A regional network of technical colleges and public test laboratories is tendering for a covered linear slide module: a carriage that a motor, fitted by the user, drives along a straight line. Technicians will build it, lying level, into gluing, measuring and light drilling rigs. The rigs move between sites, so wearing items must come from trade stock, and a motor change must need hand keys but no alignment gauge. Staff must be able to place limit switches anywhere along the travel without drilling.

The rigs stand indoors and dry. Chips fall from the tool above and must not land on the drive. People lean on the module. Motor, driver and switches are not part of the supply.

The maker is a small sheet-metal and machining shop. Special tooling must also serve a planned longer version, and there is no labour for shimming or hand fitting.

| Need | Target or limit |
|---|---|
| Volume | 200 a year |
| Stroke | 140 mm |
| Load at the tool face | 10 kg, and 340 N of thrust either way |
| At 1,000 rpm | at least 60 mm/s, full thrust from at most 0.35 N m |
| Repeatability | within 0.05 mm |
| Run into either end | no damage at 1 N m on the shaft |
| Hand on the cover | 100 N, no lasting bend |
| Size without motor | 400 x 105 x 85 mm |
| Mass without motor | 4 kg |
| Motor | NEMA 23: flange 57 mm, pilot 38.1 x 1.6, holes on a 47.14 square, shaft 6.35 x 20.6 |
| Tool | four M5 bolts on an 80 mm square |
| Machine bed | foot 60 mm wide; M5 bolts from below, two rows of four, 38 apart at 90 pitch; two 4 mm dowels in the front row, 180 apart |

---

**Turning 0.35 N m into 340 N**

At 1,000 rpm, 60 mm/s needs at least 3.6 mm of travel a turn. A toothed belt on a 20-tooth, 2 mm pitch pulley moves 40 mm a turn and needs 340 x 40 / 2π = 2.2 N m, so it is out. A trapezoidal screw of 4 mm lead, at about 45% efficiency, needs 0.48 N m. A 12 x 4 ball screw at 90% needs 340 x 4 / (2π x 0.9) = 240 N mm, or 0.24 N m, and gives 67 mm/s. A full step of a 200-step motor is then 0.02 mm. A preloaded nut removes the backlash.

**Guides that leave room for the nut**

Full-size 15 mm profile guides stand at least 24 mm high. Miniature 9 mm guides stand 10, and the module with them is 76 high; the larger ones would make it 90, over the limit of 85. A single 15 mm miniature rail with one central block would fit, but that block's screws sit 25 mm apart, right under the nut. Access holes to them would break into the nut's 24.5 mm bore.

So there are two 9 mm rails, 22 mm apart, with two short blocks each. The blocks' centres are 62 mm apart along the travel, which keeps their screws clear of the nut's seat.

The screw's height follows: guide seat at 10 mm, blocks 10, bracket foot 6, clearance 1, half the nut's flange 15. That makes 42 mm. The motor's flange then ends 13.5 mm above the bed, 3 mm above the heads of the end screws.

**One channel for rails and supports**

The screw must run parallel to the rails without fitting. A channel 31 mm wide is milled 1 mm deep along the base. The rails lie against its shoulders, and both screw supports stand on its floor. Two 4 mm dowels locate each support, in holes reamed in the same set-up.

The base is an aluminium 6063-T6 extrusion, so one die also serves the longer version. Its section is about 587 mm², or 200 cm³ over 340 mm: 0.54 kg. In steel it would weigh 1.57 kg and take the module from 3.2 to 4.2 kg, over the limit. A T-slot along each side takes M3 square nuts for the switches.

**A motor change without a gauge**

If a separate bracket located the motor, it would have to be set true to the screw by hand, and there is no labour for that. Instead the bearing wall and the coupling bay are one milled aluminium housing. Its 38.13 mm nose enters the motor plate's 38.17 mm bore from behind, and the motor's pilot enters from the front. The two fits allow (0.07 + 0.04) / 2 = 0.055 mm between the axes, which the slit coupling takes up. A window in the housing lets a straight key reach both coupling hubs and the lock nut.

Two 8 x 22 x 7 angular contact bearings, back to back, hold the screw axially in this housing. A turned retainer clamps them, and its flange stays 0.5 mm off the wall, so no shim is needed. The shaft seals on both sides run on needle-bearing inner rings from stock, 8 x 12 x 10. Turned sleeves could be 3.5 mm shorter, but each worn one would have to be made to order. The far bearing, a 606, slides in a plain bore: a screw 30 K warmer than the base grows 272 x 11.5e-6 x 30 = 0.09 mm.

**A cover for a leaning hand**

Bellows would give under a hand. A fixed cover can carry it if the carriage passes around it. The carriage is therefore a stack of 3 mm steel plates, 92 mm square, with a tunnel 70 mm wide and 9 mm high. Its lower plate runs in the 5.7 mm gap between side covers and top cover, 1.0 mm clear below and 1.7 above.

The top cover is 1.2 mm stainless steel over a 323 mm span. Flat, with its ends held, it would sag nearly 10 mm under 100 N and strike the screw heads 2.5 mm below. Lips 6 mm deep raise its second moment from 9 to about 120 mm⁴. With the hand at mid-span the bending moment is 100 x 323 / 8 = 4.0 N m, which gives 167 MPa at the lips. A third of the way along, the nearer end would see 100 x 323 x 4 / 27 = 4.8 N m and 198 MPa. Since the ends give a little, I expect 187 to 203 MPa and up to 1.4 mm of sag.

The stack's four M4 screws, at 1.5 N m, clamp with about 7.5 kN. Friction at 0.15 then holds 1,100 N against the 340 N thrust.

**Running into the ends**

At 1 N m the screw pushes with 2π x 0.9 / 0.004 = 1,400 N. Four polyurethane bumpers at each end meet the nut bracket's foot 5 mm beyond the stroke. Their end faces, 6 mm across inside the rounding, carry 12 MPa. I expect about 1 mm of squeeze out of the 5 mm before metal meets.

Each support's two dowels see 1,400 / 25.1 = 56 MPa of shear. The bumpers push the far support 13 mm above its seat, an 18 N m tipping moment. Two M4 screws at 2.75 kN, 12.25 and 3.75 mm from the tipping edge, hold 44 N m. The bumpers also act 19 mm below the screw, so each guide block takes 1,400 x 19 / 62 / 2 = 215 N. Blocks of this size have a static rating above 2 kN.

**Pieces for 200 a year**

Plates, strips and end brackets are laser-cut S235. Each end bracket is a 4 mm plate with two cheeks and a bridge, tabbed in and welded from behind. Milled from solid, most of a 60 x 70 x 24 block would become chips. Tabs are 3.5 mm long, so none stands under the motor's flange. The motor plate's bore and threads are machined after welding. Side covers are extruded, and their die also serves any length. The far support is milled from C45 and blackened, which hardly changes its bore.

Screw, guides, bearings, seals with their rings, coupling, bumpers and fasteners are bought. The module has no cables; the motor's lead goes straight to the user's driver.

**Assembly and service**

The fixed support's dowels and the rails go on first, then blocks and nut bracket, then the fixed support. The screw passes through the bracket into its bearings, and the far support slides over the other end. Only then are the nut's flange screws tightened, past and through the far support, so the nut finds the screw's line. End brackets, side covers, lower plate and top cover follow. Spacers and top plate close the tunnel.

For a motor change, two screws free the front cover, which tilts out below the stack's screw tips if the switches stand at the rear. With a side cover off, screw and rails can be greased.

**Check against the brief**

- Volume, 200 a year: not shown or costed; the shop's hours for each module must be worked out.
- Stroke: met, 140 mm plus 5 mm at each end.
- Payload and thrust: met by calculation, with the load centred. Thrust 34 mm above the screw puts 340 x 34 / 62 / 2 = 93 N on each guide block, and the payload adds 25: 118 N, against a static rating above 2 kN.
- Speed: met by calculation, 67 mm/s against 60. Torque: not shown. 0.24 N m leaves 0.11 for the drag of seals and preload, which must be measured.
- Repeatability: to be tested. The screw is grade C7, so absolute position is coarser. If it ran 30 K warmer, the far end of the stroke would shift 220 x 11.5e-6 x 30 = 0.08 mm, over the limit. The real warming must be worked out; it may call for a linear scale.
- End run at 1 N m: stresses are low; the bumpers' squeeze is to be tested, also at full speed.
- Hand on the cover: not shown. 203 MPa is just under the yield of 304, and rests on a guess at the ends' grip; free ends would mean 335 MPa and a lasting bend. The grip must be worked out and the cover tested. Without a clear margin it needs sheet of a harder temper.
- Size: met, 360 x 92 x 76 mm over screw heads and carriage, within 400 x 105 x 85.
- Mass: met, 3.2 kg of the 4 allowed.
- Motor, tool and bed interfaces: met. 38.17 mm bore, M4 threads on a 47.14 square; 5.3 mm holes on an 80 square; two rows of four M5, 38 apart at 90 pitch, with 4 mm dowel holes 180 apart.
- Motor change and switches: met. The bore centres the motor, hand keys do the rest, and the T-slots run the base's full length.
- Shared tooling, no shimming: met. Both dies serve any length, and dowels set the supports.
- Trade stock: missed for the screw, whose ends are machined to order; met for the other wearing items. Before release, the buyer must be asked whether a spare screw machined to order will do; if not, the bearings and supports must change to suit a stock screw with finished ends. The model doesn't have that change.
- Chips: met for those that fall from above. Chips thrown sideways can enter the 5.7 mm gaps. This stays open: rigs that throw them need brush strips there, which the model lacks.

Other trade-offs: the stack screws have only 3 mm of thread and need thread locker. The end plates keep 1.9 mm of steel under their M6 holes. The screw runs backwards under load, so upright use would need a motor with a brake.

design.py (build123d, millimetres) builds the pieces and their assembly, and ends with product, the parts list, where each made piece names the folder of its shop programs. Its other words: bodies: what moves as one, the first standing still; joins: how the copies of a body hold; joints: a tree, each at 0 in the pose drawn; stops: copies that meet at the end of a range; couples: gears, screws, belts and cables; order: each copy with the way it comes from, and how far; show: about six seconds of the product at work; carries: the load of its use; yearly: how many are made in a year; spec: the ratings, loads, sizes and flows of such a product; tools: tool points with their payload; unit: two parts of one bought reducer or screw. Part 1 of 2:

FILE: design.py
"""Covered ball-screw linear module: 60 wide, 140 stroke, sold without its NEMA 23 motor."""
from math import cos, radians, sin, tan

from build123d import *


# Body: x runs from the motor face along the travel
LENGTH, WIDTH, HEIGHT = 348, 60, 70.5
AXIS_Z = 42
PLATE_T, SHEET_T = 4, 3
LEAD_IN = 0.4
SLIP = 0.04  # play of a machined slip fit

# ISO metric threads, by nominal size
PITCH = {2.5: 0.45, 3: 0.5, 4: 0.7, 5: 0.8, 6: 1}
CLEAR = {2.5: 2.9, 3: 3.4, 4: 4.5, 5: 5.5, 6: 6.6}
SINK = {4: 8.96}  # ISO 10642 head
DRILL_POINT = 118
RUN_OUT = 3  # pitches of plain hole under a blind thread

# Base profile
BASE_L = LENGTH - 2 * PLATE_T
LEDGE_Z, SIDE_GROOVE, LEDGE_R = 7, 5, 1
FLOOR_Z, KERB_Z, KERB_Y, PROFILE_R = 11, 15, 22, 0.4
SEAT_Z = 10  # one milled channel locates both rails and seats both housings
GUTTER_W, GUTTER_Z = 5, 4
SLOT_MOUTH, SLOT_LIP, SLOT_W, SLOT_NUT, SLOT_DEPTH = 3.4, 1.5, 5.8, 2.2, 4.6  # side T-slots for switch brackets: DIN 562 M3 nuts at 0.6 N m
ENTRY_L, ENTRY_W, ENTRY_R = 10, 9, 4  # a notch behind each side cover's rounded corner lets the nuts in, its size
MOUNT_M, MOUNT_THREAD, MOUNT_DRILLED = 5, 8, 10  # the machine's bolts enter 6 to 8 from below
MOUNT_HOLES, MOUNT_PITCH, MOUNT_Y, PIN_DEPTH = 4, 90, 19, 6  # two rows outside the rails, with two dowel holes in the front one
PORT_Y, PORT_Z, PORT_M, PORT_DEPTH = 18.5, 5.5, 6, 15

# End brackets: a plate, two cheeks and a bridge, tabbed together and welded from behind
PLATE_CHAMFER = 3
PLATE_LIFT = 0.3  # the module stands on its base alone
MOTOR_PILOT, MOTOR_SQUARE, MOTOR_M = 38.1, 47.14, 4  # NEMA 23
PILOT_PLAY = 0.07  # takes a motor's pilot that is 0.05 over size
PILOT_D = MOTOR_PILOT + PILOT_PLAY
TAB_PLAY = 0.2
TAB_L = PLATE_T - 0.5  # no tab stands proud under the motor's flange, even in thin plate
CHEEK_TAB, CHEEK_TAB_Z = 14, 48
BRIDGE_TAB = 13
CHEEK_Z, CHEEK_L, CHEEK_H = 39, 17, 21  # between the motor's screws, and lower than the carriage's plates
CHEEK_RELIEF = 9.5  # lets a straight key pass to the coupling's motor hub
BRIDGE_L, BRIDGE_W = 20, 38  # between the motor's screws
BRIDGE_Z = HEIGHT - SHEET_T

# Covers
COVER_M, COVER_SCREW_X, COVER_SCREW_Y = 5, 12.5, 11
WELD_NUT_AF, WELD_NUT_H, WELD_NUT_HOLE, WELD_NUT_PILOT = 10, 4, 7, 0.7  # DIN 929 M5
SIDE_T, SIDE_H, SIDE_L, SIDE_EDGE_R, SIDE_CORNER_R = 2, 48, BASE_L - 0.6, 0.8, 10
SIDE_Z = LEDGE_Z + SIDE_GROOVE
SIDE_Y = WIDTH / 2 - SIDE_T
FLUTES, FLUTE_PITCH, FLUTE_Z, FLUTE_R, FLUTE_DEPTH = 4, 2, 37, 0.7, 0.5
TOP_L, TOP_W, TOP_T, TOP_LIP, TOP_R = 343, WIDTH + 2.8, 1.2, 6, 1.5
TOP_NOTCH, TOP_SLOT = 2, 15
TOP_FLAT = TOP_W - 2 * (TOP_R + TOP_T)
LIP_FLAT = TOP_LIP - TOP_R - TOP_T

# Carriage stack
CARRIAGE_X, CARRIAGE_Z = 141, 61
TABLE, TABLE_CHAMFER = 92, 3
STRIP_W, STRIPS = 11, 3
TOOL_SQUARE, TOOL_M, TOOL_HOLE = 80, 5, 5.3  # the tool's M5 bolts pass through the whole stack, with nuts beside the body
STACK_PITCH, STACK_M, SPOT_D, SPOT_DEPTH = 42, 4, 11, 0.4  # only 3 mm of thread in the lower plate: 1.5 N m and thread locker
TOOL_Z = CARRIAGE_Z + (STRIPS + 2) * SHEET_T

# Guides
RAIL_L, RAIL_W, RAIL_H, RAIL_Y = 250, 9, 6.5, 11  # MGN9
RAIL_HOLES, RAIL_PITCH, RAIL_SINK, GUIDE_M, RAIL_THREAD = 13, 20, 3.5, 3, 6
BLOCK_L, BLOCK_STEEL, BLOCK_W, BLOCK_TOP, BLOCK_UNDER = 28.9, 18.9, 20, 10, 2  # MGN9C
BLOCK_HOLES, BLOCK_THREAD, BLOCK_X = (10, 15), 3, 31
RACE_Z, RACE_R = 4.6, 0.8
SEAT_W = 2 * RAIL_Y + RAIL_W

# Ball screw and nut
SCREW_D, LEAD, BALL_PCD, BALL_D = 12, 4, 12.3, 2.5  # right-handed
STROKE, OVERTRAVEL = 140, 5
NUT_D, NUT_L, FLANGE_D, FLANGE_T, FLANGE_FLATS, FLANGE_PCD, FLANGE_M = 24, 40, 40, 10, 30, 32, 4  # SFU1204
STUB_X, STUB_D, STUB_L, STUB_FLAT = 30, 6, 9, 0.5
LOCK_PITCH, LOCK_THREAD_L, LOCK_AF, LOCK_T, SET_M = 1, 9, 14, 6.5, 3  # RN8 lock nut
CLIP_GROOVE, CLIP_D, CLIP_T, TAIL_L, NECK_D, NECK_L = 5, 11, 0.7, 3, 8.5, 2  # DIN 6799

# Nut bracket
BRACKET_W, TOWER_L, FOOT_T, FOOT_SINK_D, FOOT_SINK = 48, 40, 6, 6, 2.5
TOWER_HOLES, TOWER_M, TOWER_THREAD, FLANGE_THREAD = (26, 34), 4, 8.5, 7.5
DOWEL_D, DOWEL_L, DOWEL_PRESS, DOWEL_PLAY = 4, 10, 0.02, 0.03
NUT_BORE = NUT_D + 0.5  # the nut finds the screw's line before its flange is tightened
DATUM_Y, DATUM_H = RAIL_Y + BLOCK_W / 2, 3  # a shoulder against the front blocks' ground sides squares the bracket to the travel
BRACKET_Z = SEAT_Z + BLOCK_TOP
BRACKET_H = CARRIAGE_Z - BRACKET_Z
NUT_Z = AXIS_Z - BRACKET_Z
DOWEL_DEPTH = DOWEL_L - SHEET_T

# Bearings (bore, outside, width) and their housings
FIXED_BEARING, FLOATING_BEARING = (8, 22, 7), (6, 17, 6)  # 708 and 606
HOUSING_W, HOUSING_KNEE, HOUSING_FILLET, HOUSING_CHAMFER = 40, 6, 10, 2
HOUSING_M, HOUSING_THREAD, HOUSING_Y, HOUSING_SINK_D, HOUSING_SINK = 4, 8.5, 10, 7.4, 5
FIXED_X, FIXED_T, FIXED_L, FIXED_TOP, FIXED_PITCH = 54, 21, 45, 20, 20  # the bearing wall, and the foot under wall and bay
NOSE_D, NOSE_ENTRY, BAY_D = PILOT_D - SLIP, 1.8, 34.5  # the nose and the motor's 1.6 high pilot share the motor plate's bore
WINDOW_X, WINDOW_L, WINDOW_H, WINDOW_R = 29, 36, 20, 4.5
FLOATING_T, FLOATING_HEAD, FLOATING_SHOULDER, FLOATING_FILLET, FLOATING_PITCH, DRIVER_D = 16, 24, 6, 7, 8.5, 7.5
RETAINER_D, RETAINER_T, RETAINER_SQUARE, RETAINER_M = 34, 3, 20, 3
SPIGOT_L, RETAINER_GAP = 3, 0.5  # the flange stays clear of the wall even with the narrowest pair of bearings, 0.24 under size
SEAL_D, SEAL_W, SEAL_PRESS, SEAL_GAP = 18, 3, 0.2, 0.5  # G 12x18x3
RIM_D, RIM_T = 13, 1  # each seal is pressed home against a rim
SPACER_D, SPACER_L = 12, 10  # needle bearing inner ring, 8 bore
BUMPER_D, BUMPER_H, STEM_D, STEM_L, BARB = 8, 5, 5, 5, 0.3
BUMPERS, BUMPER_PITCH = 4, 10  # at each end; a stall at 1 N m squeezes them by 1 mm
PULL_DOWEL_L, PULL_DOWEL_Z, PULL_M, PULL_THREAD = 16, 0.5, 2.5, 4  # two set each housing on the screw's line; they are drawn from below
HOUSING_DOWEL_DEPTH, HOUSING_DOWEL_Y, HOUSING_DOWEL_EDGE = 7, 7.5, 5.5
HOUSING_PLAY, HOUSING_LEAD_IN = 0.4, 0.8  # the channel only leads each foot onto its dowels
HOUSING_FOOT_W = SEAT_W - HOUSING_PLAY
HOUSING_DROP = AXIS_Z - SEAT_Z
BAY_L = FIXED_X - PLATE_T + NOSE_ENTRY
PAIR_W = 2 * FIXED_BEARING[2]
SEAT_DEPTH = SPIGOT_L - RETAINER_GAP + PAIR_W
SEAL_DEPTH = SEAT_DEPTH + SEAL_GAP + SEAL_W
BUMPER_Z = BRACKET_Z + FOOT_T / 2

# Coupling: a NEMA 23 shaft, 20.6 long, fills the motor hub
COUPLING_X, COUPLING_D, COUPLING_L, MOTOR_SHAFT_D, FLEX_BORE = 13.5, 20, 25, 6.35, 7
HUB_L, SLIT, CLAMP_M, CLAMP_R, CLAMP_SEAT, HUB_SCREW_L = 7, 0.8, 2.5, 6.3, 3, 6

# Places along the travel
NEAR_STOP = FIXED_X + FIXED_T + BUMPER_H + TABLE / 2
FAR_STOP = NEAR_STOP + STROKE + 2 * OVERTRAVEL
RAIL_X = (NEAR_STOP + FAR_STOP) / 2
FLOATING_X = FAR_STOP + TABLE / 2 + BUMPER_H
PAIR_X = FIXED_X + SEAT_DEPTH - PAIR_W
RETAINER_X = PAIR_X - SPIGOT_L - RETAINER_T
SHOULDER_X = PAIR_X + PAIR_W + SPACER_L
JOURNAL_X = FLOATING_X + (FLOATING_T - FLOATING_BEARING[2]) / 2
CLIP_X = JOURNAL_X + FLOATING_BEARING[2]
LOCK_X = PAIR_X - SPACER_L - LOCK_T
FLANGE_X = CARRIAGE_X + TOWER_L / 2

SIDES = (-1, 1)
ON_FLOOR = (Align.CENTER, Align.CENTER, Align.MIN)
HANGING = (Align.CENTER, Align.CENTER, Align.MAX)
STANDING = (Align.CENTER, Align.MIN)


def corners(a, b):
    return [(i * a / 2, j * b / 2) for i, j in ((-1, -1), (1, -1), (1, 1), (-1, 1))]


# Hole patterns
PORT_POINTS = [(s * PORT_Y, PORT_Z) for s in SIDES]
ENTRY_POINTS = [(BASE_L, s * WIDTH / 2) for s in SIDES]
MOUNT_POINTS = [(BASE_L / 2 + s * (k - (MOUNT_HOLES - 1) / 2) * MOUNT_PITCH, s * MOUNT_Y) for s in SIDES for k in range(MOUNT_HOLES)]
PIN_POINTS = [(BASE_L / 2 + s * MOUNT_PITCH, -MOUNT_Y) for s in SIDES]
MOTOR_POINTS = [(y, AXIS_Z + z) for y, z in corners(MOTOR_SQUARE, MOTOR_SQUARE)]
COVER_XS = (COVER_SCREW_X, LENGTH - COVER_SCREW_X)
CHEEK_POINT = (COVER_SCREW_X - PLATE_T, CHEEK_TAB_Z)
BRIDGE_POINTS = [(COVER_SCREW_X - PLATE_T, s * COVER_SCREW_Y) for s in SIDES]
SIDE_POINTS = [(x - LENGTH / 2, CHEEK_TAB_Z - SIDE_Z) for x in COVER_XS]
TOOL_POINTS = corners(TOOL_SQUARE, TOOL_SQUARE)
STACK_POINTS = corners(STACK_PITCH, TOOL_SQUARE)
TOWER_POINTS = corners(*TOWER_HOLES)
DOWEL_POINTS = [(0, s * TOWER_HOLES[1] / 2) for s in SIDES]
BLOCK_POINTS = corners(2 * BLOCK_X, 2 * RAIL_Y)
FOOT_POINTS = [(x + u, y + v) for x, y in BLOCK_POINTS for u, v in corners(*BLOCK_HOLES)]
RAIL_POINTS = [(RAIL_X + s * (k - (RAIL_HOLES - 1) / 2) * RAIL_PITCH, s * RAIL_Y) for s in SIDES for k in range(RAIL_HOLES)]
FIXED_POINTS = [(FIXED_T - FIXED_L / 2 + x, y) for x, y in corners(FIXED_PITCH, 2 * HOUSING_Y)]
FIXED_DOWELS = [(FIXED_T - FIXED_L / 2 + s * (FIXED_L / 2 - HOUSING_DOWEL_EDGE), s * HOUSING_DOWEL_Y) for s in SIDES]
FLOATING_POINTS = [(FLOATING_T / 2 + s * FLOATING_PITCH / 2, -s * HOUSING_Y) for s in SIDES]
FLOATING_DOWELS = [(FLOATING_T / 2 + s * (FLOATING_T / 2 - HOUSING_DOWEL_EDGE), s * HOUSING_DOWEL_Y) for s in SIDES]
HOUSING_POINTS = [(FIXED_X + x, y) for x, y in FIXED_POINTS] + [(FLOATING_X + x, y) for x, y in FLOATING_POINTS]
HOUSING_DOWELS = [(FIXED_X + x, y) for x, y in FIXED_DOWELS] + [(FLOATING_X + x, y) for x, y in FLOATING_DOWELS]
BUMPER_POINTS = [((k - (BUMPERS - 1) / 2) * BUMPER_PITCH, BUMPER_Z - AXIS_Z) for k in range(BUMPERS)]
RETAINER_POINTS = corners(RETAINER_SQUARE, RETAINER_SQUARE)
FLANGE_POINTS = [(s * FLANGE_PCD / 2 * cos(radians(a)), s * FLANGE_PCD / 2 * sin(radians(a))) for s in SIDES for a in (-45, 0, 45)]
DRIVER_POINTS = [(y, z) for y, z in FLANGE_POINTS if z < -FLOATING_SHOULDER]
HUB_ZS = (HUB_L / 2, COUPLING_L - HUB_L / 2)


# Shared features

def blind_hole(d, depth, drill_d, drill_depth):
    """A tapped or reamed hole down from z = 0, with the drilled hole and its point below it."""
    point = drill_d / 2 / tan(radians(DRILL_POINT / 2))
    with BuildPart() as hole:
        Cylinder(d / 2, depth, align=HANGING)
        Cylinder(drill_d / 2, drill_depth, align=HANGING)
        with Locations((0, 0, -drill_depth)):
            Cone(0, drill_d / 2, point, align=HANGING)
    return hole.part


def tapped_hole(m, depth):
    return blind_hole(m, depth, m - PITCH[m], depth + RUN_OUT * PITCH[m])


def dowel_hole(d, depth):
    """Reamed, with a chamfered mouth."""
    reamed = blind_hole(d, depth, DOWEL_D - 0.2, depth + 1)
    with BuildPart() as hole:
        add(reamed)
        Cone(0, DOWEL_D / 2 + LEAD_IN, DOWEL_D / 2 + LEAD_IN, align=HANGING)
    return hole.part


def rims(part, d):
    """The circular edges of one diameter."""
    return part.edges().filter_by(GeomType.CIRCLE).filter_by(lambda e: abs(2 * e.radius - d) < 0.001)


# Frame

def base_section():
    """The extruded section: on each side a ledge for toe clamps, and behind it a T-slot with room for the screw's tip."""
    lip_y, back_y, slot_z = SIDE_Y - SLOT_LIP, SIDE_Y - SLOT_DEPTH, LEDGE_Z + SLOT_MOUTH / 2
    flank = [(lip_y, SLOT_MOUTH / 2), (lip_y, SLOT_W / 2), (lip_y - SLOT_NUT, SLOT_W / 2), (back_y, SLOT_MOUTH / 2)]
    slot = [(y, slot_z - z) for y, z in flank] + [(y, slot_z + z) for y, z in reversed(flank)]
    half = [(WIDTH / 2, 0), (WIDTH / 2, LEDGE_Z), *slot, (SIDE_Y, LEDGE_Z + SLOT_MOUTH), (SIDE_Y, KERB_Z),
            (KERB_Y, KERB_Z), (KERB_Y, FLOOR_Z), (GUTTER_W / 2, FLOOR_Z), (GUTTER_W / 2, GUTTER_Z)]
    with BuildSketch() as section:
        Polygon(*half, *[(-y, z) for y, z in reversed(half)], align=None)
        on_ledge = lambda v: abs(v.X) > SIDE_Y + 1 and abs(v.Y - LEDGE_Z) < 0.001
        fillet(section.vertices().filter_by(lambda v: not on_ledge(v)), PROFILE_R)
        fillet(section.vertices().filter_by(on_ledge), LEDGE_R)
    return section.sketch


def make_base():
    section, pin_hole = base_section(), dowel_hole(DOWEL_D, PIN_DEPTH)
    rail_hole, port_hole = tapped_hole(GUIDE_M, RAIL_THREAD), tapped_hole(PORT_M, PORT_DEPTH)
    with BuildPart() as base:
        extrude(Plane.YZ * section, BASE_L, dir=(1, 0, 0))
        with Locations((BASE_L / 2, 0, SEAT_Z)):
            Box(BASE_L, SEAT_W, KERB_Z, align=ON_FLOOR, mode=Mode.SUBTRACT)
        with BuildSketch(Plane.XY.offset(SEAT_Z)):
            with Locations(*ENTRY_POINTS):
                RectangleRounded(2 * ENTRY_L, 2 * ENTRY_W, ENTRY_R)
        extrude(amount=KERB_Z, mode=Mode.SUBTRACT)
        with Locations(*[(x - PLATE_T, y, SEAT_Z) for x, y in RAIL_POINTS]):
            add(rail_hole, mode=Mode.SUBTRACT)
        with Locations(*[(x - PLATE_T, y, 0) for x, y in HOUSING_POINTS]):
            Cylinder(CLEAR[HOUSING_M] / 2, SEAT_Z, align=ON_FLOOR, mode=Mode.SUBTRACT)
            Cylinder(HOUSING_SINK_D / 2, HOUSING_SINK, align=ON_FLOOR, mode=Mode.SUBTRACT)
        with Locations(*[(x - PLATE_T, y, 0) for x, y in HOUSING_DOWELS]):
            Hole((DOWEL_D - DOWEL_PRESS) / 2)
        chamfer(rims(base, DOWEL_D - DOWEL_PRESS), LEAD_IN)
        with Locations(*MOUNT_POINTS):
            Cylinder(MOUNT_M / 2, MOUNT_THREAD, align=ON_FLOOR, mode=Mode.SUBTRACT)
            Cylinder((MOUNT_M - PITCH[MOUNT_M]) / 2, MOUNT_DRILLED, align=ON_FLOOR, mode=Mode.SUBTRACT)
        with Locations(*[Plane((x, y, 0), z_dir=(0, 0, -1)) for x, y in PIN_POINTS]):
            add(pin_hole, mode=Mode.SUBTRACT)
        with Locations(*[Plane((x, y, z), z_dir=(way, 0, 0)) for x, way in ((0, -1), (BASE_L, 1)) for y, z in PORT_POINTS]):
            add(port_hole, mode=Mode.SUBTRACT)
    return base.part


def plate_outline():
    """Both end plates: notches for the bridge, slots for the cheeks, holes for the base screws."""
    with BuildSketch() as outline:
        with Locations((0, PLATE_LIFT)):
            Rectangle(WIDTH, HEIGHT - PLATE_LIFT, align=STANDING)
        chamfer(outline.vertices().group_by(Axis.Y)[-1], PLATE_CHAMFER)
        with Locations(*[(s * COVER_SCREW_Y, BRIDGE_Z - TAB_PLAY / 2) for s in SIDES]):
            Rectangle(BRIDGE_TAB + TAB_PLAY, 2 * SHEET_T, align=STANDING, mode=Mode.SUBTRACT)
        with Locations(*[(s * (SIDE_Y - SHEET_T / 2), CHEEK_TAB_Z) for s in SIDES]):
            Rectangle(SHEET_T + TAB_PLAY, CHEEK_TAB + TAB_PLAY, mode=Mode.SUBTRACT)
        with Locations(*PORT_POINTS):
            Circle(CLEAR[PORT_M] / 2, mode=Mode.SUBTRACT)
    return outline.sketch


def make_motor_plate():
    outline = plate_outline()
    with BuildPart() as plate:
        extrude(outline, PLATE_T)
        with Locations((0, AXIS_Z)):
            Hole(PILOT_D / 2)
        chamfer(rims(plate, PILOT_D).sort_by(Axis.Z)[0], LEAD_IN)
        with Locations(*MOTOR_POINTS):
            Hole(MOTOR_M / 2)
    return plate.part


def make_end_plate():
    outline = plate_outline()
    with BuildPart() as plate:
        extrude(outline, PLATE_T)  # a closed face
    return plate.part


def make_end_cheek():
    with BuildPart() as cheek:
        with BuildSketch() as outline:
            with Locations((0, CHEEK_Z)):
                Rectangle(CHEEK_L, CHEEK_H, align=Align.MIN)
            chamfer(outline.vertices().group_by(Axis.X)[-1].sort_by(Axis.Y)[0], CHEEK_RELIEF)
            with Locations((-TAB_L / 2, CHEEK_TAB_Z)):
                Rectangle(TAB_L, CHEEK_TAB)
        extrude(amount=SHEET_T)
        with Locations(CHEEK_POINT):
            Hole(WELD_NUT_HOLE / 2)
    return cheek.part


def make_bridge():
    with BuildPart() as bridge:
        with BuildSketch():
            Rectangle(BRIDGE_L, BRIDGE_W, align=(Align.MIN, Align.CENTER))
            with Locations(*[(-TAB_L / 2, s * COVER_SCREW_Y) for s in SIDES]):
                Rectangle(TAB_L, BRIDGE_TAB)
        extrude(amount=SHEET_T)
        with Locations(*BRIDGE_POINTS):
            Hole(WELD_NUT_HOLE / 2)
    return bridge.part


# Covers

def side_section():
    """The extruded strip: its height along x, its fluted face up."""
    with BuildSketch() as section:
        Rectangle(SIDE_H, SIDE_T, align=Align.MIN)
        fillet(section.vertices().group_by(Axis.X)[-1], SIDE_EDGE_R)
        fillet(section.vertices().group_by(Axis.X)[0], PROFILE_R)
        with Locations((FLUTE_Z - SIDE_Z, SIDE_T + FLUTE_R - FLUTE_DEPTH)):
            with GridLocations(FLUTE_PITCH, 0, FLUTES, 1):
                Circle(FLUTE_R, mode=Mode.SUBTRACT)
    return section.sketch


def make_front_cover():
    section = side_section()
    with BuildPart() as cover:
        extrude(Plane.YZ * section, SIDE_L / 2, both=True)
        with BuildSketch():
            with Locations((SIDE_L / 2, 0)):
                Rectangle(2 * SIDE_CORNER_R, 2 * SIDE_CORNER_R)
            with Locations((SIDE_L / 2 - SIDE_CORNER_R, SIDE_CORNER_R)):
                Circle(SIDE_CORNER_R, mode=Mode.SUBTRACT)
        extrude(amount=SIDE_T, mode=Mode.SUBTRACT)
        with Locations(*SIDE_POINTS):
            Hole(CLEAR[COVER_M] / 2)
    return cover.part


def make_rear_cover():
    return mirror(make_front_cover(), Plane.YZ)


def make_top_cover():
    bent_l = TOP_L - 2 * TOP_NOTCH
    with BuildPart() as cover:
        with BuildSketch(Plane.YZ):
            with Locations((0, TOP_T - TOP_LIP)):
                RectangleRounded(TOP_W, 2 * TOP_LIP, TOP_R + TOP_T)
                RectangleRounded(TOP_W - 2 * TOP_T, 2 * (TOP_LIP - TOP_T), TOP_R, mode=Mode.SUBTRACT)
                Rectangle(TOP_W, TOP_LIP, align=(Align.CENTER, Align.MAX), mode=Mode.SUBTRACT)
        extrude(amount=bent_l / 2, both=True)
        with BuildSketch() as top:
            Rectangle(TOP_L, TOP_FLAT)
            chamfer(top.vertices(), TOP_NOTCH)
        extrude(amount=TOP_T)
        with BuildSketch(Plane.XZ.offset(TOP_W / 2 - TOP_T), Plane.XZ.offset(-TOP_W / 2)):  # round noses on the lips
            with Locations((0, -TOP_R - LIP_FLAT / 2)):
                SlotCenterToCenter(bent_l, LIP_FLAT)
        extrude(amount=TOP_T)
        with BuildSketch():
            with Locations(*corners(LENGTH - 2 * COVER_SCREW_X, 2 * COVER_SCREW_Y)):
                SlotOverall(TOP_SLOT, CLEAR[COVER_M])
        extrude(amount=TOP_T, mode=Mode.SUBTRACT)
    return cover.part


# Screw supports: z runs along the screw, y up

def pedestal(top):
    """A foot that stands in the base's channel, and widens above it to carry the bumpers."""
    foot, flare = HOUSING_FOOT_W / 2, (HOUSING_W - HOUSING_FOOT_W) / 2
    knee = HOUSING_KNEE - HOUSING_DROP
    half = [(foot, -HOUSING_DROP), (foot, knee), (HOUSING_W / 2, knee + flare), (HOUSING_W / 2, top)]
    with BuildSketch() as outline:
        Polygon(*half, *[(-x, y) for x, y in reversed(half)], align=None)
        fillet(outline.vertices().group_by(Axis.Y)[1], HOUSING_FILLET)
        chamfer(outline.vertices().group_by(Axis.Y)[0], LEAD_IN)
    return outline.sketch


def fixed_outline():
    block = pedestal(FIXED_TOP)
    with BuildSketch() as outline:
        add(block)
        chamfer(outline.vertices().group_by(Axis.Y)[-1], HOUSING_CHAMFER)
    return outline.sketch


def make_fixed_housing():
    """Bearing wall and coupling bay in one piece, so that its nose centres the motor on the screw; z = 0 is the bay's floor."""
    outline, pin_hole = fixed_outline(), dowel_hole(DOWEL_D + DOWEL_PLAY, HOUSING_DOWEL_DEPTH)
    foot_hole, stem_hole = tapped_hole(HOUSING_M, HOUSING_THREAD), blind_hole(STEM_D, STEM_L, STEM_D, STEM_L + 1)
    with BuildPart() as housing:
        extrude(Plane.XY.offset(FIXED_T) * outline, FIXED_L, dir=(0, 0, -1))
        Cylinder(NOSE_D / 2, BAY_L, align=HANGING)
        Cylinder(BAY_D / 2, BAY_L, align=HANGING, mode=Mode.SUBTRACT)
        for d, depth in ((FIXED_BEARING[1], SEAT_DEPTH), (SEAL_D, SEAL_DEPTH), (RIM_D, FIXED_T)):
            Cylinder(d / 2, depth, align=ON_FLOOR, mode=Mode.SUBTRACT)
        chamfer([rims(housing, d).sort_by(Axis.Z)[0] for d in (NOSE_D, FIXED_BEARING[1], SEAL_D)], LEAD_IN)
        with BuildSketch(Plane.YZ):  # with the front cover off, a straight key reaches both hubs and the lock nut
            with Locations((0, WINDOW_X - FIXED_X)):
                RectangleRounded(WINDOW_H, WINDOW_L, WINDOW_R)
        extrude(amount=-HOUSING_W, mode=Mode.SUBTRACT)
        with Locations(*RETAINER_POINTS):
            Hole(CLEAR[RETAINER_M] / 2)
        with Locations(*[Plane((x, -HOUSING_DROP, z), z_dir=(0, -1, 0)) for z, x in FIXED_POINTS]):
            add(foot_hole, mode=Mode.SUBTRACT)
        with Locations(*[Plane((x, -HOUSING_DROP, z), z_dir=(0, -1, 0)) for z, x in FIXED_DOWELS]):
            add(pin_hole, mode=Mode.SUBTRACT)
        with Locations(*[(x, y, FIXED_T) for x, y in BUMPER_POINTS]):
            add(stem_hole, mode=Mode.SUBTRACT)
    return housing.part


def floating_outline():
    """The head lies inside the circle of the ball nut's screws, so that a straight driver passes it."""
    block = pedestal(-FLOATING_SHOULDER)
    with BuildSketch() as outline:
        add(block)
        Circle(FLOATING_HEAD / 2)
        fillet(outline.vertices().filter_by(lambda v: abs(v.Y + FLOATING_SHOULDER) < 0.001 and abs(v.X) < FLOATING_HEAD / 2), FLOATING_FILLET)
    return outline.sketch


def make_floating_housing():
    outline, pin_hole = floating_outline(), dowel_hole(DOWEL_D + DOWEL_PLAY, HOUSING_DOWEL_DEPTH)
    foot_hole, stem_hole = tapped_hole(HOUSING_M, HOUSING_THREAD), blind_hole(STEM_D, STEM_L, STEM_D, STEM_L + 1)
    with BuildPart() as housing:
        extrude(outline, FLOATING_T, dir=(0, 0, 1))
        with BuildSketch(Plane.YZ):  # the foot's leading edge slides onto the base
            with Locations((-HOUSING_DROP, 0)):
                RegularPolygon(HOUSING_LEAD_IN, 4)
        extrude(amount=HOUSING_W / 2, both=True, mode=Mode.SUBTRACT)
        Hole(FLOATING_BEARING[1] / 2)  # no shoulder: the outer ring moves as the screw warms
        chamfer(rims(housing, FLOATING_BEARING[1]), LEAD_IN)
        with Locations(*DRIVER_POINTS):
            Hole(DRIVER_D / 2)  # the driver's way to the nut's two lower screws
        with Locations(*[Plane((x, -HOUSING_DROP, z), z_dir=(0, -1, 0)) for z, x in FLOATING_POINTS]):
            add(foot_hole, mode=Mode.SUBTRACT)
        with Locations(*[Plane((x, -HOUSING_DROP, z), z_dir=(0, -1, 0)) for z, x in FLOATING_DOWELS]):
            add(pin_hole, mode=Mode.SUBTRACT)
        with Locations(*[Plane((x, y, 0), z_dir=(0, 0, -1)) for x, y in BUMPER_POINTS]):
            add(stem_hole, mode=Mode.SUBTRACT)
    return housing.part


def make_bearing_retainer():
    """A cap whose spigot bears on the outer ring; four screws through the bearing wall draw it in."""
    spigot_d = FIXED_BEARING[1] - SLIP
    with BuildPart() as retainer:
        Cylinder(RETAINER_D / 2, RETAINER_T, align=ON_FLOOR)
        Cylinder(spigot_d / 2, RETAINER_T + SPIGOT_L, align=ON_FLOOR)
        Hole(RIM_D / 2)
        with Locations((0, 0, RIM_T)):
            Cylinder(SEAL_D / 2, RETAINER_T + SPIGOT_L, align=ON_FLOOR, mode=Mode.SUBTRACT)
        chamfer([rims(retainer, d).sort_by(Axis.Z)[-1] for d in (spigot_d, SEAL_D)], LEAD_IN)
        with Locations(*RETAINER_POINTS):
            Hole(RETAINER_M / 2)
    return retainer.part


# Carriage

def make_nut_bracket():
    top_hole, flange_hole = tapped_hole(TOWER_M, TOWER_THREAD), tapped_hole(FLANGE_M, FLANGE_THREAD)
    pin_hole = dowel_hole(DOWEL_D - DOWEL_PRESS, DOWEL_DEPTH)
    flange_face = Plane((TOWER_L / 2, 0, NUT_Z), x_dir=(0, 1, 0), z_dir=(1, 0, 0))
    with BuildPart() as bracket:
        Box(TABLE, BRACKET_W, FOOT_T, align=ON_FLOOR)
        Box(TOWER_L, BRACKET_W, BRACKET_H, align=ON_FLOOR)
        with Locations((0, -DATUM_Y, 0)):
            Box(TABLE, BRACKET_W / 2 - DATUM_Y, DATUM_H, align=(Align.CENTER, Align.MAX, Align.MAX))
        chamfer(bracket.edges().group_by(Axis.Z)[0].sort_by(Axis.Y)[-1], LEAD_IN)
        with Locations(flange_face):
            Cylinder(NUT_BORE / 2, TOWER_L, align=HANGING, mode=Mode.SUBTRACT)
            with Locations(*FLANGE_POINTS):
                add(flange_hole, mode=Mode.SUBTRACT)
        chamfer(rims(bracket, NUT_BORE).sort_by(Axis.X)[-1], LEAD_IN)
        with Locations(*[(x, y, FOOT_T) for x, y in FOOT_POINTS]):
            CounterBoreHole(CLEAR[GUIDE_M] / 2, FOOT_SINK_D / 2, FOOT_SINK)
        with Locations(*[(x, y, BRACKET_H) for x, y in TOWER_POINTS]):
            add(top_hole, mode=Mode.SUBTRACT)
        with Locations(*[(x, y, BRACKET_H) for x, y in DOWEL_POINTS]):
            add(pin_hole, mode=Mode.SUBTRACT)
    return bracket.part


def table_outline():
    with BuildSketch() as outline:
        Rectangle(TABLE, TABLE)
        chamfer(outline.vertices(), TABLE_CHAMFER)
    return outline.sketch


def make_lower_plate():
    outline = table_outline()
    with BuildPart() as plate:
        extrude(outline, SHEET_T)
        for points, d in ((TOOL_POINTS, CLEAR[TOOL_M]), (STACK_POINTS, STACK_M), (TOWER_POINTS, CLEAR[TOWER_M]), (DOWEL_POINTS, DOWEL_D + DOWEL_PLAY)):
            with Locations(*points):
                Hole(d / 2)
    return plate.part


def make_spacer_strip():
    """Its origin lies on the line of its holes."""
    with BuildPart() as strip:
        with BuildSketch() as outline:
            with Locations((0, (TABLE - TOOL_SQUARE - STRIP_W) / 2)):
                Rectangle(TABLE, STRIP_W)
            chamfer(outline.vertices().group_by(Axis.Y)[-1], TABLE_CHAMFER)
        extrude(amount=SHEET_T)
        with GridLocations(TOOL_SQUARE, 0, 2, 1):
            Hole(CLEAR[TOOL_M] / 2)
        with GridLocations(STACK_PITCH, 0, 2, 1):
            Hole(CLEAR[STACK_M] / 2)
    return strip.part


def make_top_plate():
    outline = table_outline()
    with BuildPart() as plate:
        extrude(outline, SHEET_T)
        with Locations(*TOOL_POINTS):
            Hole(TOOL_HOLE / 2)
        with Locations(*[(x, y, SHEET_T) for x, y in STACK_POINTS]):
            CounterSinkHole(CLEAR[STACK_M] / 2, SINK[STACK_M] / 2, counter_sink_angle=90)
            Cylinder(SPOT_D / 2, SPOT_DEPTH, align=HANGING, mode=Mode.SUBTRACT)
    return plate.part


# Bought units

def rail_section(play=0):
    with BuildSketch() as section:
        Rectangle(RAIL_W + 2 * play, RAIL_H + play, align=STANDING)
        with Locations(*[(s * RAIL_W / 2, RACE_Z) for s in SIDES]):
            Circle(RACE_R - play, mode=Mode.SUBTRACT)
    return Plane.YZ * section.sketch


def make_guide_rail():
    section = rail_section()
    with BuildPart() as rail:
        extrude(section, RAIL_L / 2, both=True)
        with Locations((0, 0, RAIL_H)):
            with GridLocations(RAIL_PITCH, 0, RAIL_HOLES, 1):
                CounterBoreHole(1.75, 3, RAIL_SINK)
    return rail.part


def make_guide_block():
    """A steel body between two ball returns with end seals; z = 0 is the rail's seat."""
    way = rail_section(SLIP)
    with BuildPart() as block:
        with Locations((0, 0, BLOCK_UNDER)):
            Box(BLOCK_STEEL, BLOCK_W, BLOCK_TOP - BLOCK_UNDER, align=ON_FLOOR)
            Box(BLOCK_L, BLOCK_W - 0.6, BLOCK_TOP - BLOCK_UNDER - 0.4, align=ON_FLOOR)
        extrude(way, BLOCK_L, both=True, mode=Mode.SUBTRACT)
        with Locations(*[(x, y, BLOCK_TOP) for x, y in corners(*BLOCK_HOLES)]):
            Hole(GUIDE_M / 2, BLOCK_THREAD)
    return block.part


def make_ball_screw():
    """Along z from the drive end; each step is a diameter and the place where it ends."""
    steps = [(STUB_D, STUB_X + STUB_L), (FIXED_BEARING[0], SHOULDER_X), (SCREW_D, JOURNAL_X - NECK_L), (NECK_D, JOURNAL_X),
             (FLOATING_BEARING[0], CLIP_X), (CLIP_GROOVE, CLIP_X + CLIP_T + 0.05), (FLOATING_BEARING[0], CLIP_X + TAIL_L)]
    with BuildPart() as race:
        with BuildLine() as turn:
            Helix(LEAD, LEAD, BALL_PCD / 2)
        with BuildSketch(Plane.XZ):
            with Locations((BALL_PCD / 2, 0)):
                Circle(BALL_D / 2)
        sweep(path=turn.line, is_frenet=True)
    turns = int((JOURNAL_X - NECK_L - SHOULDER_X) / LEAD) - 1  # the race stops short of both shoulders
    with BuildPart() as screw:
        start = STUB_X
        for d, end in steps:
            with Locations((0, 0, start - STUB_X)):
                Cylinder(d / 2, end - start, align=ON_FLOOR)
            start = end
        ends = screw.edges().filter_by(GeomType.CIRCLE).sort_by(Axis.Z)
        chamfer([ends[0], ends[-1], rims(screw, FIXED_BEARING[0]).sort_by(Axis.Z)[0], *rims(screw, SCREW_D)], LEAD_IN)
        with Locations((0, STUB_D - STUB_FLAT, 0)):
            Box(STUB_D, STUB_D, STUB_L - 1, align=ON_FLOOR, mode=Mode.SUBTRACT)
        with Locations(*[Location((0, 0, SHOULDER_X - STUB_X + BALL_D + k * LEAD), (0, 0, 90)) for k in range(turns)]):
            add(race.part, mode=Mode.SUBTRACT)
    return screw.part


def make_ball_nut():
    """The flange stands on z = 0 and the body hangs below it."""
    with BuildPart() as nut:
        with BuildSketch():
            Circle(FLANGE_D / 2)
            Rectangle(FLANGE_D, FLANGE_FLATS, mode=Mode.INTERSECT)
            with Locations(*FLANGE_POINTS):
                Circle(CLEAR[FLANGE_M] / 2, mode=Mode.SUBTRACT)
        extrude(amount=FLANGE_T)
        Cylinder((NUT_D - SLIP) / 2, NUT_L - FLANGE_T, align=HANGING)
        chamfer(nut.edges().sort_by(Axis.Z)[0], LEAD_IN)
        Hole(SCREW_D / 2 + SLIP)
        with Locations((0, 0, FLANGE_T), (0, 0, FLANGE_T - NUT_L)):  # the wipers lie back from both ends
            Cylinder(9, 2, mode=Mode.SUBTRACT)
    return nut.part


def inner_ring_d(bore, outside):
    return bore + 0.3 * (outside - bore)


def make_inner_ring(bore, outside, width):
    with BuildPart() as ring:
        Cylinder(inner_ring_d(bore, outside) / 2, width, align=ON_FLOOR)
        Hole(bore / 2)
    return ring.part


def make_outer_ring(bore, outside, width):
    """With its balls and cage, and the 606's shields, as one ring that lies back from both faces."""
    with BuildPart() as ring:
        Cylinder(outside / 2, width, align=ON_FLOOR)
        Hole(inner_ring_d(bore, outside) / 2 + SLIP)
        with Locations((0, 0, 0), (0, 0, width)):
            Cylinder(outside / 2 - 1.5, 0.6, mode=Mode.SUBTRACT)
    return ring.part


def make_shaft_seal():
    """Its back stands on z = 0, and its lip points toward the bearings."""
    lip, rim, wall = (SPACER_D - SEAL_PRESS) / 2, (SEAL_D + SEAL_PRESS) / 2, SEAL_W / 3
    with BuildPart() as seal:
        with BuildSketch(Plane.XZ):
            Polygon((RIM_D / 2, 0), (rim - LEAD_IN, 0), (rim, LEAD_IN), (rim, SEAL_W), (rim - wall, SEAL_W), (rim - wall, wall),
                    (lip + 1.2 * wall, wall), (lip + 0.6 * wall, SEAL_W - LEAD_IN), (lip, SEAL_W - wall), align=None)
        revolve()
    return seal.part


def make_bearing_spacer():
    """A needle bearing's inner ring; a seal's lip runs on its ground outside."""
    with BuildPart() as spacer:
        Cylinder(SPACER_D / 2, SPACER_L, align=ON_FLOOR)
        Hole(FIXED_BEARING[0] / 2)
        chamfer([rims(spacer, FIXED_BEARING[0]).sort_by(Axis.Z)[-1], *rims(spacer, SPACER_D)], LEAD_IN)
    return spacer.part


def make_lock_nut():
    with BuildPart() as nut:
        with BuildSketch():
            Rectangle(LOCK_AF, LOCK_AF)
            Circle(LOCK_AF / 2 + 2, mode=Mode.INTERSECT)
        extrude(amount=LOCK_T)
        Hole(FIXED_BEARING[0] / 2)
        with Locations(Plane((0, 0, LOCK_T / 2), z_dir=(0, 1, 0))):
            Cylinder(SET_M / 2, LOCK_AF, align=ON_FLOOR, mode=Mode.SUBTRACT)
    return nut.part


def make_retaining_ring():
    with BuildPart() as ring:
        with BuildSketch():
            Circle(CLIP_D / 2)
            Circle(CLIP_GROOVE / 2, mode=Mode.SUBTRACT)
            Rectangle(4.1, CLIP_D, align=(Align.CENTER, Align.MAX), mode=Mode.SUBTRACT)
        extrude(amount=CLIP_T)
    return ring.part


def make_coupling():
    """Two slit clamp hubs, each with a set screw, and crossed flexing slits between them; the motor's end is at z = 0."""
    with BuildPart() as coupling:
        Cylinder(COUPLING_D / 2, COUPLING_L, align=ON_FLOOR)
        chamfer(rims(coupling, COUPLING_D), LEAD_IN)
        Hole(STUB_D / 2)
        Cylinder(MOTOR_SHAFT_D / 2, HUB_L, align=ON_FLOOR, mode=Mode.SUBTRACT)
        with Locations((0, 0, COUPLING_L / 2)):
            Cylinder(FLEX_BORE / 2, COUPLING_L - 2 * HUB_L, mode=Mode.SUBTRACT)
        turns = (0, 180, 90, 270, 180, 0)
        for k, turn in enumerate(turns):
            with Locations(Location((0, 0, HUB_L + k * (COUPLING_L - 2 * HUB_L - SLIT) / (len(turns) - 1)), (0, 0, turn))):
                with Locations((-COUPLING_D / 4, 0)):
                    Box(COUPLING_D, COUPLING_D + 1, SLIT, align=ON_FLOOR, mode=Mode.SUBTRACT)
        for z in HUB_ZS:
            with Locations((-COUPLING_D / 2, 0, z)):
                Box(COUPLING_D, SLIT, HUB_L, mode=Mode.SUBTRACT)
            with Locations(Plane((-CLAMP_R, CLAMP_SEAT, z), z_dir=(0, 1, 0))):
                Cylinder(CLAMP_M, COUPLING_D, align=ON_FLOOR, mode=Mode.SUBTRACT)
                Cylinder(CLEAR[CLAMP_M] / 2, CLAMP_SEAT, align=HANGING, mode=Mode.SUBTRACT)
                Cylinder(CLAMP_M / 2, COUPLING_D, align=HANGING, mode=Mode.SUBTRACT)
            with Locations(Plane((0, 0, z), z_dir=(0, 1, 0))):
                Cylinder(SET_M / 2, COUPLING_D, align=ON_FLOOR, mode=Mode.SUBTRACT)
    return coupling.part


def make_bumper():
    with BuildPart() as bumper:
        Cylinder(BUMPER_D / 2, BUMPER_H, align=ON_FLOOR)
        fillet(bumper.edges().sort_by(Axis.Z)[-1], 1)
        with Locations((0, 0, 0), (0, 0, -STEM_L / 2)):
            Cone(STEM_D / 2 - BARB, STEM_D / 2 + BARB, STEM_L / 2, align=HANGING)  # two barbs, squeezed in the hole
    return bumper.part


# Standard fasteners: head diameter and key size
CAP_HEADS = {2.5: (4.5, 2), 3: (5.5, 2.5), 4: (7, 3), 6: (10, 5)}
BUTTON_HEADS = {5: (9.5, 3)}
SUNK_KEYS = {4: 2.5}


def socket(key, top, depth):
    with BuildPart() as recess:
        with BuildSketch(Plane.XY.offset(top)):
            RegularPolygon(key / 2, 6, major_radius=False)
        extrude(amount=-depth)
    return recess.part


def make_cap_screw(m, length):
    head_d, key = CAP_HEADS[m]
    recess = socket(key, m, 0.55 * m)
    with BuildPart() as screw:
        Cylinder(head_d / 2, m, align=ON_FLOOR)
        Cylinder(m / 2, length, align=HANGING)
        ends = screw.edges().sort_by(Axis.Z)
        chamfer([ends[0], ends[-1]], m / 10)
        add(recess, mode=Mode.SUBTRACT)
    return screw.part


def make_countersunk_screw(m, length):
    recess = socket(SUNK_KEYS[m], 0, 0.44 * m)
    with BuildPart() as screw:
        Cone(m / 2, SINK[m] / 2, (SINK[m] - m) / 2, align=HANGING)
        Cylinder(m / 2, length, align=HANGING)
        chamfer(screw.edges().sort_by(Axis.Z)[0], m / 10)
        add(recess, mode=Mode.SUBTRACT)
    return screw.part


def make_button_screw(m, length):
    (head_d, key), head_h = BUTTON_HEADS[m], 0.55 * m
    recess = socket(key, head_h, 0.6 * head_h)
    rim, crown = (head_d / 2, 0.08 * m), (0.42 * m, head_h)
    with BuildPart() as screw:
        with BuildSketch(Plane.XZ):
            with BuildLine():
                Polyline(crown, (0, head_h), (0, -length), (m / 2, -length), (m / 2, 0), (head_d / 2, 0), rim)
                RadiusArc(crown, rim, m)
            make_face()
        revolve()
        chamfer(screw.edges().filter_by(GeomType.CIRCLE).sort_by(Axis.Z)[0], m / 10)
        add(recess, mode=Mode.SUBTRACT)
    return screw.part


def make_set_screw(m, length):
    recess = socket(m / 2, 0, m / 2)
    with BuildPart() as screw:
        Cylinder(m / 2, length, align=HANGING)
        chamfer(screw.edges().sort_by(Axis.Z)[0], 0.12 * m)
        add(recess, mode=Mode.SUBTRACT)
    return screw.part


def make_weld_nut():
    """As welded: the body stands on z = 0 and the pilot hangs in the sheet's hole."""
    with BuildPart() as nut:
        with BuildSketch():
            RegularPolygon(WELD_NUT_AF / 2, 6, major_radius=False)
        extrude(amount=WELD_NUT_H)
        Cylinder(WELD_NUT_HOLE / 2 - 0.05, WELD_NUT_PILOT, align=HANGING)
        Hole(COVER_M / 2)
    return nut.part


def make_dowel():
    with BuildPart() as dowel:
        Cylinder(DOWEL_D / 2, DOWEL_L, align=ON_FLOOR)
        chamfer(rims(dowel, DOWEL_D), LEAD_IN)
    return dowel.part


def make_pull_dowel():
    """The thread in its lower end takes a puller."""
    draw_hole = tapped_hole(PULL_M, PULL_THREAD)
    with BuildPart() as dowel:
        Cylinder(DOWEL_D / 2, PULL_DOWEL_L, align=ON_FLOOR)  # without its air flat
        chamfer(rims(dowel, DOWEL_D), LEAD_IN)
        with Locations(Plane((0, 0, 0), z_dir=(0, 0, -1))):
            add(draw_hole, mode=Mode.SUBTRACT)
    return dowel.part

# Where a piece's z points
TO_FAR, TO_MOTOR, DOWN, TURNED = (90, 90, 0), (90, -90, 0), (180, 0, 0), (0, 0, 180)
TO_FRONT, TO_REAR = (90, 0, 0), (90, 180, 0)
OUTWARD = {-1: TO_FRONT, 1: TO_REAR}
TO_WINDOW = (180, 90, 0)  # along the travel, with its flat or screws toward the front

if __name__ == "__main__":
    end_cheek, bridge, strip, spacer, seal = make_end_cheek(), make_bridge(), make_spacer_strip(), make_bearing_spacer(), make_shaft_seal()
    rail, block, bumper, dowel, weld_nut = make_guide_rail(), make_guide_block(), make_bumper(), make_dowel(), make_weld_nut()
    inner_ring, outer_ring = make_inner_ring(*FIXED_BEARING), make_outer_ring(*FIXED_BEARING)
    end_screw, housing_screw = make_cap_screw(PORT_M, 16), make_cap_screw(HOUSING_M, 12)
    flange_screw, plate_screw = make_cap_screw(FLANGE_M, 16), make_cap_screw(TOWER_M, 10)
    rail_screw, block_screw, retainer_screw = make_cap_screw(GUIDE_M, 8), make_cap_screw(GUIDE_M, 6), make_cap_screw(RETAINER_M, 25)
    stack_screw, pull_dowel = make_countersunk_screw(STACK_M, 25), make_pull_dowel()
    cover_screw, clamp_screw, hub_screw = make_button_screw(COVER_M, 10), make_cap_screw(CLAMP_M, 8), make_set_screw(SET_M, HUB_SCREW_L)
    strip_zs = [CARRIAGE_Z + (k + 1) * SHEET_T for k in range(STRIPS)]
    pair_xs = (PAIR_X, PAIR_X + PAIR_W / 2)
    assembly = Compound(children=[
        Location((PLATE_T, 0, 0)) * make_base(),  # Base-1
        Location((0, 0, 0), TO_FAR) * make_motor_plate(),  # Motor plate-1
        *[Location((PLATE_T, y, 0), TO_FRONT) * end_cheek for y in (SHEET_T - SIDE_Y, SIDE_Y)],  # End cheek
        Location((PLATE_T, 0, BRIDGE_Z)) * bridge,  # Bridge-1
        Location((LENGTH - PLATE_T, 0, 0), TO_FAR) * make_end_plate(),  # End plate-1
        *[Location((LENGTH - PLATE_T, y, 0), TO_REAR) * end_cheek for y in (-SIDE_Y, SIDE_Y - SHEET_T)],  # End cheek
        Location((LENGTH - PLATE_T, 0, BRIDGE_Z), TURNED) * bridge,  # Bridge-2
        *[Location((x, s * (SIDE_Y - SHEET_T), CHEEK_TAB_Z), OUTWARD[-s]) * weld_nut for s in SIDES for x in COVER_XS],  # Weld nut
        *[Location((x, s * COVER_SCREW_Y, BRIDGE_Z), DOWN) * weld_nut for s in SIDES for x in COVER_XS],  # Weld nut
        *[Location((x, y, z), way) * end_screw for x, way in ((0, TO_MOTOR), (LENGTH, TO_FAR)) for y, z in PORT_POINTS],  # End screw
        Location((LENGTH / 2, -SIDE_Y, SIDE_Z), TO_FRONT) * make_front_cover(),  # Front cover-1
        Location((LENGTH / 2, SIDE_Y, SIDE_Z), TO_REAR) * make_rear_cover(),  # Rear cover-1
        Location((LENGTH / 2, 0, HEIGHT)) * make_top_cover(),  # Top cover-1
        *[Location((x, s * WIDTH / 2, CHEEK_TAB_Z), OUTWARD[s]) * cover_screw for s in SIDES for x in COVER_XS],  # Cover screw
        *[Location((x, s * COVER_SCREW_Y, HEIGHT + TOP_T)) * cover_screw for s in SIDES for x in COVER_XS],  # Cover screw
        *[Location((RAIL_X, s * RAIL_Y, SEAT_Z)) * rail for s in SIDES],  # Guide rail
        *[Location((x, y, SEAT_Z + RAIL_H - RAIL_SINK)) * rail_screw for x, y in RAIL_POINTS],  # Rail screw
        Location((FIXED_X, 0, AXIS_Z), TO_FAR) * make_fixed_housing(),  # Fixed housing-1
        Location((FLOATING_X, 0, AXIS_Z), TO_FAR) * make_floating_housing(),  # Floating housing-1
        *[Location((x, y, HOUSING_SINK), DOWN) * housing_screw for x, y in HOUSING_POINTS],  # Housing screw
        *[Location((x, y, PULL_DOWEL_Z)) * pull_dowel for x, y in HOUSING_DOWELS],  # Housing dowel
        *[Location((x, 0, AXIS_Z), TO_FAR) * outer_ring for x in pair_xs],  # Fixed bearing outer
        *[Location((x, 0, AXIS_Z), TO_FAR) * inner_ring for x in pair_xs],  # Fixed bearing inner
        *[Location((x, 0, AXIS_Z), way) * seal for x, way in ((RETAINER_X + RIM_T, TO_FAR), (FIXED_X + SEAL_DEPTH, TO_MOTOR))],  # Shaft seal
        Location((RETAINER_X, 0, AXIS_Z), TO_FAR) * make_bearing_retainer(),  # Bearing retainer-1
        *[Location((FIXED_X + FIXED_T, y, AXIS_Z + z), TO_FAR) * retainer_screw for y, z in RETAINER_POINTS],  # Retainer screw
        Location((JOURNAL_X, 0, AXIS_Z), TO_FAR) * make_outer_ring(*FLOATING_BEARING),  # Floating bearing outer-1
        Location((JOURNAL_X, 0, AXIS_Z), TO_FAR) * make_inner_ring(*FLOATING_BEARING),  # Floating bearing inner-1
        *[Location((FIXED_X + FIXED_T, y, AXIS_Z + z), TO_FAR) * bumper for y, z in BUMPER_POINTS],  # Bumper
        *[Location((FLOATING_X, y, AXIS_Z + z), TO_MOTOR) * bumper for y, z in BUMPER_POINTS],  # Bumper
        Location((STUB_X, 0, AXIS_Z), TO_WINDOW) * make_ball_screw(),  # Ball screw-1
        *[Location((x, 0, AXIS_Z), TO_FAR) * spacer for x in (PAIR_X - SPACER_L, PAIR_X + PAIR_W)],  # Bearing spacer
        Location((LOCK_X, 0, AXIS_Z), TO_WINDOW) * make_lock_nut(),  # Lock nut-1
        Location((LOCK_X + LOCK_T / 2, -LOCK_AF / 2, AXIS_Z), TO_FRONT) * make_set_screw(SET_M, 3),  # Lock set screw-1
        Location((CLIP_X, 0, AXIS_Z), TO_FAR) * make_retaining_ring(),  # Retaining ring-1
        Location((COUPLING_X, 0, AXIS_Z), TO_WINDOW) * make_coupling(),  # Coupling-1
        *[Location((COUPLING_X + z, -CLAMP_SEAT, AXIS_Z - CLAMP_R), TO_FRONT) * clamp_screw for z in HUB_ZS],  # Clamp screw
        *[Location((COUPLING_X + z, -tip - HUB_SCREW_L, AXIS_Z), TO_FRONT) * hub_screw for z, tip in zip(HUB_ZS, (FLEX_BORE / 2, STUB_D / 2 - STUB_FLAT))],  # Hub set screw
        *[Location((CARRIAGE_X + x, y, SEAT_Z)) * block for x, y in BLOCK_POINTS],  # Guide block
        Location((CARRIAGE_X, 0, BRACKET_Z)) * make_nut_bracket(),  # Nut bracket-1
        *[Location((CARRIAGE_X + x, y, BRACKET_Z + FOOT_T - FOOT_SINK)) * block_screw for x, y in FOOT_POINTS],  # Block screw
        Location((FLANGE_X, 0, AXIS_Z), TO_FAR) * make_ball_nut(),  # Ball nut-1
        *[Location((FLANGE_X + FLANGE_T, y, AXIS_Z + z), TO_FAR) * flange_screw for y, z in FLANGE_POINTS],  # Flange screw
        *[Location((CARRIAGE_X + x, y, CARRIAGE_Z - DOWEL_DEPTH)) * dowel for x, y in DOWEL_POINTS],  # Dowel
        Location((CARRIAGE_X, 0, CARRIAGE_Z)) * make_lower_plate(),  # Lower plate-1
        *[Location((CARRIAGE_X + x, y, CARRIAGE_Z + SHEET_T)) * plate_screw for x, y in TOWER_POINTS],  # Plate screw
        *[Location((CARRIAGE_X, -TOOL_SQUARE / 2, z), TURNED) * strip for z in strip_zs],  # Spacer strip
        *[Location((CARRIAGE_X, TOOL_SQUARE / 2, z)) * strip for z in strip_zs],  # Spacer strip
        Location((CARRIAGE_X, 0, TOOL_Z - SHEET_T)) * make_top_plate(),  # Top plate-1
        *[Location((CARRIAGE_X + x, y, TOOL_Z)) * stack_screw for x, y in STACK_POINTS],  # Stack screw
    ])


def copies(name, last, first=1):
    return [f"{name}-{k}" for k in range(first, last + 1)]


def made(name, material, finish):
    return {name: {"folder": name.lower().replace(" ", "_"), "material": material, "finish": finish}}


def thread(d, start, end, male=False, pitch=None):
    return {"male": male, "d": d, "pitch": pitch or PITCH[d], "from": list(start), "to": list(end)}


def put(names, way, travel):
    return {"put": [names] if isinstance(names, str) else names, "from": way, "travel": travel}


STEEL, PROFILE, BLACK = "mild steel S235", "aluminium 6063-T6", "blackened steel"
GUIDE = "miniature linear guide MGN9C, rail 250 with two ball blocks"
BALL_SCREW = f"ball screw SFU1204 C7 x {CLIP_X + TAIL_L - STUB_X:g} with preloaded flanged nut, ends machined"
FIXED_NAME, FLOATING_NAME = "angular contact ball bearing 708 8x22x7, paired back to back", "ball bearing 606-2Z 6x17x6"
FAR, NEAR, ABOVE, BELOW, FRONT, REAR = [1, 0, 0], [-1, 0, 0], [0, 0, 1], [0, 0, -1], [0, -1, 0], [0, 1, 0]
HOME, END = NEAR_STOP - CARRIAGE_X, FAR_STOP - CARRIAGE_X
NEAR_BUMPERS, FAR_BUMPERS = copies("Bumper", BUMPERS), copies("Bumper", 2 * BUMPERS, BUMPERS + 1)
PAYLOAD_KG, THRUST_N = 10, 340
STALL_N = 1400  # the coupling's 1 N m, run against the bumpers
HAND_N = 100  # a hand that leans on the cover
# The weld nuts of each cheek and bridge, and the side that they come from
WELD_NUTS = {"End cheek-1": ([1], REAR), "End cheek-2": ([3], FRONT), "End cheek-3": ([2], REAR), "End cheek-4": ([4], FRONT),
             "Bridge-1": ([5, 7], BELOW), "Bridge-2": ([6, 8], BELOW)}

product = {
    "name": "Ball-screw linear module, 60 wide, 140 stroke",
    "yearly": 200,
    "pieces": {
        **made("Base", PROFILE, "anodised aluminium"),
        **made("Front cover", PROFILE, "anodised aluminium"),
        **made("Rear cover", PROFILE, "anodised aluminium"),
        **made("Top cover", "stainless steel 304", "stainless steel"),
        **made("Motor plate", STEEL, BLACK),
        **made("End plate", STEEL, BLACK),
        **made("End cheek", STEEL, BLACK),
        **made("Bridge", STEEL, BLACK),
        **made("Fixed housing", "aluminium 6061-T6", "#1e1e20 anodised"),
        **made("Floating housing", "steel C45", BLACK),
        **made("Bearing retainer", "free-cutting steel 11SMnPb30", BLACK),
        **made("Nut bracket", "aluminium 6061-T6", "aluminium"),
        **made("Lower plate", STEEL, BLACK),
        **made("Spacer strip", STEEL, BLACK),
        **made("Top plate", STEEL, BLACK),
        "Guide rail": {"bought": GUIDE, "material": "steel", "finish": "steel", "grams": 95},
        "Guide block": {"bought": GUIDE, "material": "steel", "finish": "steel", "grams": 16,
                        "threads": [thread(GUIDE_M, (x, y, BLOCK_TOP), (x, y, BLOCK_TOP - BLOCK_THREAD)) for x, y in corners(*BLOCK_HOLES)]},
        "Ball screw": {"bought": BALL_SCREW, "material": "steel", "finish": "steel", "grams": 220,
                       "threads": [thread(FIXED_BEARING[0], (0, 0, STUB_L), (0, 0, STUB_L + LOCK_THREAD_L), True, LOCK_PITCH)]},
        "Ball nut": {"bought": BALL_SCREW, "material": "steel", "finish": "steel", "grams": 140},
        "Fixed bearing outer": {"bought": FIXED_NAME, "material": "steel", "finish": "steel", "grams": 8},
        "Fixed bearing inner": {"bought": FIXED_NAME, "material": "steel", "finish": "steel", "grams": 4},
        "Floating bearing outer": {"bought": FLOATING_NAME, "material": "steel", "finish": "steel", "grams": 4},
        "Floating bearing inner": {"bought": FLOATING_NAME, "material": "steel", "finish": "steel", "grams": 2},
        "Bearing spacer": {"bought": "needle bearing inner ring IR 8x12x10", "material": "steel", "finish": "steel", "grams": 5},
        "Lock nut": {"bought": "square lock nut RN8, M8x1", "material": "steel", "finish": BLACK, "grams": 7,
                     "threads": [thread(FIXED_BEARING[0], (0, 0, 0), (0, 0, LOCK_T), pitch=LOCK_PITCH),
                                 thread(SET_M, (0, LOCK_AF / 2, LOCK_T / 2), (0, FIXED_BEARING[0] / 2, LOCK_T / 2))]},
        "Coupling": {"bought": "slit clamp coupling 20 x 25, bores 6.35 and 6, 1 N m", "material": "aluminium", "finish": "aluminium", "grams": 15,
                     "threads": [thread(CLAMP_M, (-CLAMP_R, -SLIT / 2, z), (-CLAMP_R, -HUB_L, z)) for z in HUB_ZS]
                     + [thread(SET_M, (0, COUPLING_D / 2, z), (0, STUB_D / 2, z)) for z in HUB_ZS]},
        "Bumper": {"bought": "push-in polyurethane bumper 8 x 5, 90 Shore A, barbed stem", "material": "TPU", "finish": "black rubber", "grams": 0.4},
        "Weld nut": {"bought": "hexagon weld nut DIN 929 M5, plain steel", "material": "steel", "finish": BLACK, "grams": 2,
                     "threads": [thread(COVER_M, (0, 0, 0), (0, 0, WELD_NUT_H))]},
        "Shaft seal": {"bought": "radial shaft seal G 12x18x3, NBR", "material": "rubber NBR", "finish": "black rubber", "grams": 1},
        "Housing dowel": {"bought": "hardened pull dowel 4 m6 x 16 with M2.5 draw thread, as DIN 7979 D", "material": "steel", "finish": "steel", "grams": 1.4,
                          "threads": [thread(PULL_M, (0, 0, 0), (0, 0, PULL_THREAD))]},
        "Retaining ring": {"bought": "DIN6799 5"},
        "Dowel": {"bought": "ISO2338 4x10"},
        "End screw": {"bought": "ISO4762 M6x16", "finish": BLACK},
        "Cover screw": {"bought": "ISO7380 M5x10", "finish": BLACK},
        "Stack screw": {"bought": "ISO10642 M4x25", "finish": BLACK},
        "Housing screw": {"bought": "ISO4762 M4x12", "finish": BLACK},
        "Flange screw": {"bought": "ISO4762 M4x16", "finish": BLACK},
        "Plate screw": {"bought": "ISO4762 M4x10", "finish": BLACK},
        "Rail screw": {"bought": "ISO4762 M3x8", "finish": BLACK},
        "Retainer screw": {"bought": "ISO4762 M3x25", "finish": BLACK},
        "Block screw": {"bought": "ISO4762 M3x6", "finish": BLACK},
        "Clamp screw": {"bought": "ISO4762 M2.5x8", "finish": BLACK},
        "Hub set screw": {"bought": "ISO4026 M3x6", "finish": BLACK},
        "Lock set screw": {"bought": "ISO4026 M3x3", "finish": BLACK},  # it bears on the thread through a brass pad
    },
